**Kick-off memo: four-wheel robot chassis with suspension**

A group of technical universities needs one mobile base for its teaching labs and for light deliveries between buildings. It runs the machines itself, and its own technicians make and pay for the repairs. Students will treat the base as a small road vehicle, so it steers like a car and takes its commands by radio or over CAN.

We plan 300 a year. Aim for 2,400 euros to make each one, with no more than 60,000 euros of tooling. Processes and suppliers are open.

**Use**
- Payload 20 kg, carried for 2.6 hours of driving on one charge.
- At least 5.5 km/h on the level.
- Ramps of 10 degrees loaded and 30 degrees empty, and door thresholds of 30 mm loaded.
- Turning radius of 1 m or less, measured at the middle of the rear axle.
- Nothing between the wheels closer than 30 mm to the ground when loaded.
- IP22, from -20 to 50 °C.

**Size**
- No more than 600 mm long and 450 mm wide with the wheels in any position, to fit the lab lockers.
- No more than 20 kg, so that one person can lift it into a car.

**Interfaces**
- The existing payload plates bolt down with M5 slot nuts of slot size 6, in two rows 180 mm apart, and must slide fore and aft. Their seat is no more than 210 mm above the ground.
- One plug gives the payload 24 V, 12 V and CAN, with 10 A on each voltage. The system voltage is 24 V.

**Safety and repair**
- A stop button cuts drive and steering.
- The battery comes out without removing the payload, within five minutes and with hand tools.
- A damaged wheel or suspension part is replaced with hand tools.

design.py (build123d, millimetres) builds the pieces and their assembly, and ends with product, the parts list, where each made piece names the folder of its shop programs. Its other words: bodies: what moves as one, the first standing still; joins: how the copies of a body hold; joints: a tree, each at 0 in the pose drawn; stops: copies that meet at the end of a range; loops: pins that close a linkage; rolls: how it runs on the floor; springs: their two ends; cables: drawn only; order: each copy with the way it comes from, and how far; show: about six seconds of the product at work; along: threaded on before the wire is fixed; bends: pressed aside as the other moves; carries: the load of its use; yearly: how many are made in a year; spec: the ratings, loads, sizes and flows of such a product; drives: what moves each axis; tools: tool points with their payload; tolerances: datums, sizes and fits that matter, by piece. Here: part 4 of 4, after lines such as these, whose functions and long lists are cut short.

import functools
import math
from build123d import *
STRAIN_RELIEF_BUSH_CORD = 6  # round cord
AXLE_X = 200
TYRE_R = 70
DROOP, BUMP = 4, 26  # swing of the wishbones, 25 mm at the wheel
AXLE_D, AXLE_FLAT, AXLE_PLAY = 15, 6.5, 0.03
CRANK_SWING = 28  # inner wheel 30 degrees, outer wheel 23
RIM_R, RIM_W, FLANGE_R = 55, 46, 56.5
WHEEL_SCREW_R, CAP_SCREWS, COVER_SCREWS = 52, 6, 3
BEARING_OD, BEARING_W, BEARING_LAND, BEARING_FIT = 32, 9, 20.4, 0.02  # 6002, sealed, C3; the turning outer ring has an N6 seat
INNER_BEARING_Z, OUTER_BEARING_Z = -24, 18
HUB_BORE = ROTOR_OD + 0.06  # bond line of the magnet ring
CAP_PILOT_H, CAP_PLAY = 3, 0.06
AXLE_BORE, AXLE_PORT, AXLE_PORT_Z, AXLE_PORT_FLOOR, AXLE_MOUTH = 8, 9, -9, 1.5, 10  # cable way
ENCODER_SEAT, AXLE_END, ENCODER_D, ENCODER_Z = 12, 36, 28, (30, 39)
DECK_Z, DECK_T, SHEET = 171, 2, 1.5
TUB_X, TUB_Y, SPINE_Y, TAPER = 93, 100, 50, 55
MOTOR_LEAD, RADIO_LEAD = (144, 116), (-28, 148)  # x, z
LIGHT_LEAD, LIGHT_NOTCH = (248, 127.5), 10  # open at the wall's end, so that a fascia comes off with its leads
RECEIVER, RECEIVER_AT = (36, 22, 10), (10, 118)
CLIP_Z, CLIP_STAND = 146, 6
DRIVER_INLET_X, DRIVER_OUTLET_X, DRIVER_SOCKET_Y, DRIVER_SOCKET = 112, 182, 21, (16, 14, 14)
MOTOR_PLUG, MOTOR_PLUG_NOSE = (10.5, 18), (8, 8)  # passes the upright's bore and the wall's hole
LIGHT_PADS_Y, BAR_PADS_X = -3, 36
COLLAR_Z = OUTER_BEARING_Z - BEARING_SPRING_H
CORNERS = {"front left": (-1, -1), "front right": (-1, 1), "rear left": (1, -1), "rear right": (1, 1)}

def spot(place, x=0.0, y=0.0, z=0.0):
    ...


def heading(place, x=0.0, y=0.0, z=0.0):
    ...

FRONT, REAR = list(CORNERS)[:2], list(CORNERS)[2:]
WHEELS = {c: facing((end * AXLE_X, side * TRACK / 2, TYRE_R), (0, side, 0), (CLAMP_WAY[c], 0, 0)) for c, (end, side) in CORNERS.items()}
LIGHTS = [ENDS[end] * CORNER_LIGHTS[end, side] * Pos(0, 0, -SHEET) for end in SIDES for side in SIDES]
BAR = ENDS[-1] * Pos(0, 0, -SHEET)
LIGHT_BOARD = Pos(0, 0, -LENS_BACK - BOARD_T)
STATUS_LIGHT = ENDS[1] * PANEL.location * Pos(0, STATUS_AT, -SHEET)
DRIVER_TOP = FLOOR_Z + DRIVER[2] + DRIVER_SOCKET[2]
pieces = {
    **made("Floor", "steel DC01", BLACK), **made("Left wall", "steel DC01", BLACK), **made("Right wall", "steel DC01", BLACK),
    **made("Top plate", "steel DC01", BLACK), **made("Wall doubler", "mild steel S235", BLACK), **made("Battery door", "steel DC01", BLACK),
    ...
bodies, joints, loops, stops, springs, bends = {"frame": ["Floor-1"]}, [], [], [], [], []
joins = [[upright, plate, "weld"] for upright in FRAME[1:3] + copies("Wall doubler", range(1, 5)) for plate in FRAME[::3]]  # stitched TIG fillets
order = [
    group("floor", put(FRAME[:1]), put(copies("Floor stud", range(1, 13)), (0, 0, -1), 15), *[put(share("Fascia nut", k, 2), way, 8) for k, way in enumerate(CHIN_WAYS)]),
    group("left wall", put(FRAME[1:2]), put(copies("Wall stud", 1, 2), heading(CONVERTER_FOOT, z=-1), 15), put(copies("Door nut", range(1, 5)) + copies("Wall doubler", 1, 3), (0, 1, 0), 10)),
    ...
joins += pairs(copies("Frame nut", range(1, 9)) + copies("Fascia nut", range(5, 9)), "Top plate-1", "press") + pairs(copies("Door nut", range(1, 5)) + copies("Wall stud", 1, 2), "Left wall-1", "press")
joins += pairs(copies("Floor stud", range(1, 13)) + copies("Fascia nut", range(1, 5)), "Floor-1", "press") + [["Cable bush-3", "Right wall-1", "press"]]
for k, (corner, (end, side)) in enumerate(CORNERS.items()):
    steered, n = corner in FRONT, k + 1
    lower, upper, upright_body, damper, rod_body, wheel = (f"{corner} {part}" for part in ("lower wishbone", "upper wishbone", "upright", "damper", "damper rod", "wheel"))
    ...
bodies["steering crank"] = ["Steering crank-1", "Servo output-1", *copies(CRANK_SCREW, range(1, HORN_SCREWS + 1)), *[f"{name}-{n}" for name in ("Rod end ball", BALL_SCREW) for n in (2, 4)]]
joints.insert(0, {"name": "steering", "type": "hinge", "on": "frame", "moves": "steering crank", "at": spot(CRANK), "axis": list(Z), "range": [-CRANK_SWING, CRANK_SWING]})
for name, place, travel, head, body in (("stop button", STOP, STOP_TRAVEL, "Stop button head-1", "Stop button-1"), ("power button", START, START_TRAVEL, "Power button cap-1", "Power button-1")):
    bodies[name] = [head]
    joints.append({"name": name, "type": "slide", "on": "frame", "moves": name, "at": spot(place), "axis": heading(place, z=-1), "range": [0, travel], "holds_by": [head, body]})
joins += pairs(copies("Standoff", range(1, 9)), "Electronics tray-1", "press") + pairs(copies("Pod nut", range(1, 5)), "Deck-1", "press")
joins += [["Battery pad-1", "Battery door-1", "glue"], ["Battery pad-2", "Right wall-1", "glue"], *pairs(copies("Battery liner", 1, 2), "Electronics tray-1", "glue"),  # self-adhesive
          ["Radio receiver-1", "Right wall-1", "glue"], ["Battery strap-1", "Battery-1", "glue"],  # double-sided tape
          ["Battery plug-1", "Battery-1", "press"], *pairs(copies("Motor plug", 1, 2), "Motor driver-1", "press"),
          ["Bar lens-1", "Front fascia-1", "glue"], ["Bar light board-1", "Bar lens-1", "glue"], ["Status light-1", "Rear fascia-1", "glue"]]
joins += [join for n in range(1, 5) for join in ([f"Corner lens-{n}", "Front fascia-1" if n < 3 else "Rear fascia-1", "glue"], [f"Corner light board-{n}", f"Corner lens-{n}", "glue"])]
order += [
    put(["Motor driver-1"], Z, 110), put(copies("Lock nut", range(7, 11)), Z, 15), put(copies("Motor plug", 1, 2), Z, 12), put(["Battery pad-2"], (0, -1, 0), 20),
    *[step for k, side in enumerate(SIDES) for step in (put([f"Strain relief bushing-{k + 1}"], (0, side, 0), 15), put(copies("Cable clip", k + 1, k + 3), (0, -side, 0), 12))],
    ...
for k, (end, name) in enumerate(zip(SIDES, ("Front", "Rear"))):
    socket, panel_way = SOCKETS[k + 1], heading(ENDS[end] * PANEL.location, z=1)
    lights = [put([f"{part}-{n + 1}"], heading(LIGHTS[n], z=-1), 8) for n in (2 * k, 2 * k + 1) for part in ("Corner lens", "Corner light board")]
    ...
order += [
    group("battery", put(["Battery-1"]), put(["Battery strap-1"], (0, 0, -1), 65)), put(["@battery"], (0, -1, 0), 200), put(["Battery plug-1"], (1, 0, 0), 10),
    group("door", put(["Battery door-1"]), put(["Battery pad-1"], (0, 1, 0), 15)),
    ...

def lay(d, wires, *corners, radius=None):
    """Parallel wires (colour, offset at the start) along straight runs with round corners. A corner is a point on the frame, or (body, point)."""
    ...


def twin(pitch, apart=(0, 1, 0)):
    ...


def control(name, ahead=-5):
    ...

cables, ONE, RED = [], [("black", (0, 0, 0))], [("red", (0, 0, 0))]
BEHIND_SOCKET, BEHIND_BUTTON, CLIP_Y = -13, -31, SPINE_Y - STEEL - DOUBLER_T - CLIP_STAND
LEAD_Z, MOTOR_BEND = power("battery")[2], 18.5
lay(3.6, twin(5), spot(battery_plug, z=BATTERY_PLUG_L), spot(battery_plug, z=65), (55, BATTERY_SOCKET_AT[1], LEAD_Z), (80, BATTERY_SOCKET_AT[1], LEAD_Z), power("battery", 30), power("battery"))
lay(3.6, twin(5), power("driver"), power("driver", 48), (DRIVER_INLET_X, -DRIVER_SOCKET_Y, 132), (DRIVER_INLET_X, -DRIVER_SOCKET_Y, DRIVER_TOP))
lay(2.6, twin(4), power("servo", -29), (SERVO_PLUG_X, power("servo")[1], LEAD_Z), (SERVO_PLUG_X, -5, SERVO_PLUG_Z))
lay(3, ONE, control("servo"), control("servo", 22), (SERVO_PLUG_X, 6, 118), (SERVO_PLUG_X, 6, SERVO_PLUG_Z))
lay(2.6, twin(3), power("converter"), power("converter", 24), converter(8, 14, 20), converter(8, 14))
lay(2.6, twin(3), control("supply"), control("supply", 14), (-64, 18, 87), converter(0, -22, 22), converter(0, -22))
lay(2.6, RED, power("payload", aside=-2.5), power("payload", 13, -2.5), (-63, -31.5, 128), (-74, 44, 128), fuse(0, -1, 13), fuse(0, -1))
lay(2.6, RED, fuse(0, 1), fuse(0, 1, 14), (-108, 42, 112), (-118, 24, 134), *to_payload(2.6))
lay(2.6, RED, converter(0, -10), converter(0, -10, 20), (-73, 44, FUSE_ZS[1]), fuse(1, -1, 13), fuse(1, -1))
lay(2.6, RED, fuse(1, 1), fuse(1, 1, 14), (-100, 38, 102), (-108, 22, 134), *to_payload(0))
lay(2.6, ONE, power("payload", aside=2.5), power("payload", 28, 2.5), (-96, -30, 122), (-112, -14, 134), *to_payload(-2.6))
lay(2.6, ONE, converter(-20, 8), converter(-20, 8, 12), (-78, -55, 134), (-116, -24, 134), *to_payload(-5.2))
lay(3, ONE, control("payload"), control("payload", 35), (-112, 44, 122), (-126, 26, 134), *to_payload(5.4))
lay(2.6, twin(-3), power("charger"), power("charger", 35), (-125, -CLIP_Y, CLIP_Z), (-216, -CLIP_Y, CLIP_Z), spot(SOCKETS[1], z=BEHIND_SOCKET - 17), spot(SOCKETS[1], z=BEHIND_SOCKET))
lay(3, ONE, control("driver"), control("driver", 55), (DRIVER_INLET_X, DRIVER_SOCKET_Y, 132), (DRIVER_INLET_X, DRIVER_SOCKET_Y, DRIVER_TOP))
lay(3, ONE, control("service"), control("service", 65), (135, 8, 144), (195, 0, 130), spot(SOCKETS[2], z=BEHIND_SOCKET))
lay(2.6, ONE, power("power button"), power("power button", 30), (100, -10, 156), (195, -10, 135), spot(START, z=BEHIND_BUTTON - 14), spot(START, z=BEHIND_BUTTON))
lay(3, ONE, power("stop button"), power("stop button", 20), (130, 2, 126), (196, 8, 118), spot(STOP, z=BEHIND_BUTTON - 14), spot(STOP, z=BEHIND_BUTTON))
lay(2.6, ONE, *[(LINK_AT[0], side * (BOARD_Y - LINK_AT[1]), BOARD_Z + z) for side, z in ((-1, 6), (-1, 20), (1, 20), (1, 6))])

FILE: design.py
lay(2, ONE, control("receiver"), control("receiver", 8), (RADIO_LEAD[0], 112, RADIO_LEAD[1]),
    (RADIO_LEAD[0], 106, RECEIVER_AT[1]), (RECEIVER_AT[0] - RECEIVER[0] / 2, 105, RECEIVER_AT[1]))
lay(1.3, twin(2), control("status"), control("status", 45), (135, 8, 158), (215, 0, 142), spot(STATUS_LIGHT, z=-14), spot(STATUS_LIGHT, z=-5))
lay(1.3, twin(2), control("front lights"), control("front lights", 45), (-125, CLIP_Y, CLIP_Z), (-218, CLIP_Y, CLIP_Z), spot(BAR * LIGHT_BOARD, 0, LIGHT_PADS_Y, -18), spot(BAR * LIGHT_BOARD, 0, LIGHT_PADS_Y))

for k, (corner, (end, side)) in enumerate(CORNERS.items()):
    pads = LIGHTS[k ^ (end < 0)] * LIGHT_BOARD * Pos(0, LIGHT_PADS_Y)
    past_wall = [(end * LIGHT_LEAD[0], side * y, LIGHT_LEAD[1]) for y in (BAR_PADS_X, SPINE_Y + 14)] + [spot(pads, z=-7), spot(pads)]
    if corner in FRONT:
        lay(1.3, twin(2), spot(BAR * LIGHT_BOARD, -side * BAR_PADS_X, LIGHT_PADS_Y), *past_wall)
        continue
    crossing = [(128, 36, CLIP_Z - 12)] * (side < 0)
    lay(1.3, twin(2), control(corner), control(corner, 35), *crossing, (135, side * CLIP_Y, CLIP_Z), (210, side * CLIP_Y, CLIP_Z), (230, side * BAR_PADS_X, LIGHT_LEAD[1]), *past_wall)

    # a service loop from the plug to the bushing in the wall, then a drip loop to the axle that takes the wheel's travel
    (x, z), axle, y, swing_y = MOTOR_LEAD, f"{corner} upright", side * DRIVER_SOCKET_Y, side * 78
    top, sleeve_end = z + 2 * MOTOR_BEND + 1, AXLE_PORT_Z - 8
    lay(STRAIN_RELIEF_BUSH_CORD, ONE, (DRIVER_OUTLET_X, y, DRIVER_TOP + MOTOR_PLUG[1]), (DRIVER_OUTLET_X, y, top), (x, y, top), (x, y, z), (x, swing_y, z),
        (f"{corner} lower wishbone", (x, swing_y, TYRE_R)), (axle, (AXLE_X, swing_y, TYRE_R)), (axle, spot(WHEELS[corner], z=sleeve_end)), radius=MOTOR_BEND)
    phases = [("black", Vector(heading(WHEELS[corner], dx, dy)) * 1.25) for dx, dy in ((1, 1), (1, -1), (-1, 1))]
    lay(2.2, phases, *[(axle, spot(WHEELS[corner], r, 0, at)) for r, at in ((0, sleeve_end), (0, AXLE_PORT_Z + 3), (29.5, -12.5))], radius=8.5)
    lay(2.4, [("black", Vector(heading(WHEELS[corner], -1, -1)) * 1.25)], *[(axle, spot(WHEELS[corner], z=at)) for at in (sleeve_end, AXLE_END)])


def stance(steering=0, bumped=()):
    return {"steering": steering, **{f"{corner} suspension": BUMP * (corner in bumped) for corner in CORNERS}}


# The fits that centre the wheel and its motor, and the lengths that leave the wave washer its gap
SEAT_R = (BEARING_OD - BEARING_FIT) / 2
tolerances = {
    "Hub": {"general": "ISO 2768-mK", "datums": [[0, WHEEL_SCREW_R, -RIM_W / 2], [HUB_BORE / 2, 0, 0]], "features": [
        {"at": [HUB_BORE / 2, 0, 0], "size": "H7"}, {"at": [SEAT_R, 0, OUTER_BEARING_Z + BEARING_W / 2], "size": "JS6", "position": 0.03, "ra": 0.8},
        {"at": [SEAT_R - 1, 0, OUTER_BEARING_Z + BEARING_W], "place": 0.05}]},
    "End cap": {"general": "ISO 2768-mK", "datums": [[FLANGE_R - 1, 0, -RIM_W / 2], [(HUB_BORE - CAP_PLAY) / 2, 0, 1 - RIM_W / 2]], "features": [
        {"at": [(HUB_BORE - CAP_PLAY) / 2, 0, 1 - RIM_W / 2], "size": "h7"}, {"at": [SEAT_R, 0, INNER_BEARING_Z + BEARING_W / 2], "size": "JS6", "position": 0.03, "ra": 0.8},
        {"at": [SEAT_R - 1, 0, INNER_BEARING_Z], "place": 0.05}]},
    **{name: {"general": "ISO 2768-mK", "datums": [[AXLE_D / 2 + 0.5, 0, INNER_BEARING_Z + BEARING_W]], "features": [{"at": [AXLE_D / 2 + 1, 0, COLLAR_Z], "place": 0.05}]}
       for name in ("Stub axle", "Motor axle")},
}

product = {
    "name": "Four-wheel Ackermann mobile robot chassis",
    "yearly": 300,
    "pieces": pieces,
    "bodies": bodies,
    "joins": joins,
    "joints": joints,
    "loops": loops,
    "stops": stops,
    "springs": springs,
    "bends": bends,
    "drives": [{"joint": "steering", "by": ["Steering servo-1", "Servo output-1"], "rated": 9, "peak": 27, "speed": 200},
               *[{"joint": f"{corner} wheel", "by": [f"Motor stator-{n}", f"Motor rotor-{n}"], "rated": 3.9, "peak": 10, "speed": 1476} for n, corner in enumerate(REAR, 1)]],
    "rolls": {"along": [-1, 0, 0], "wheels": [[f"{corner} wheel", f"Tyre-{n}"] for n, corner in enumerate(CORNERS, 1)]},
    "tools": [{"on": "Deck-1", "at": [0, 0, DECK_Z], "payload_kg": 20}],  # the payload is bolted to the two rails
    "carries": [{"on": ["Rail-1", "Rail-2"], "newtons": 200}],
    "tolerances": tolerances,
    "cables": cables,
    "order": order,
    "show": [{"move": {"roll": 300}, "seconds": 1.5}, {"move": stance(CRANK_SWING), "seconds": 0.7}, {"move": stance(-CRANK_SWING), "seconds": 1}, {"move": stance(), "seconds": 0.5},
             {"move": stance(bumped=("front left", "rear right")), "seconds": 0.6}, {"move": stance(bumped=("front right", "rear left")), "seconds": 0.6},
             {"move": {**stance(), "roll": 0}, "seconds": 1.4}],
    "spec": {"size": [540, 405, None], "grams": 18000, "volts": 24, "watts": 200, "run_hours": 2.6, "ip": 22, "celsius": [-20, 50]},
}
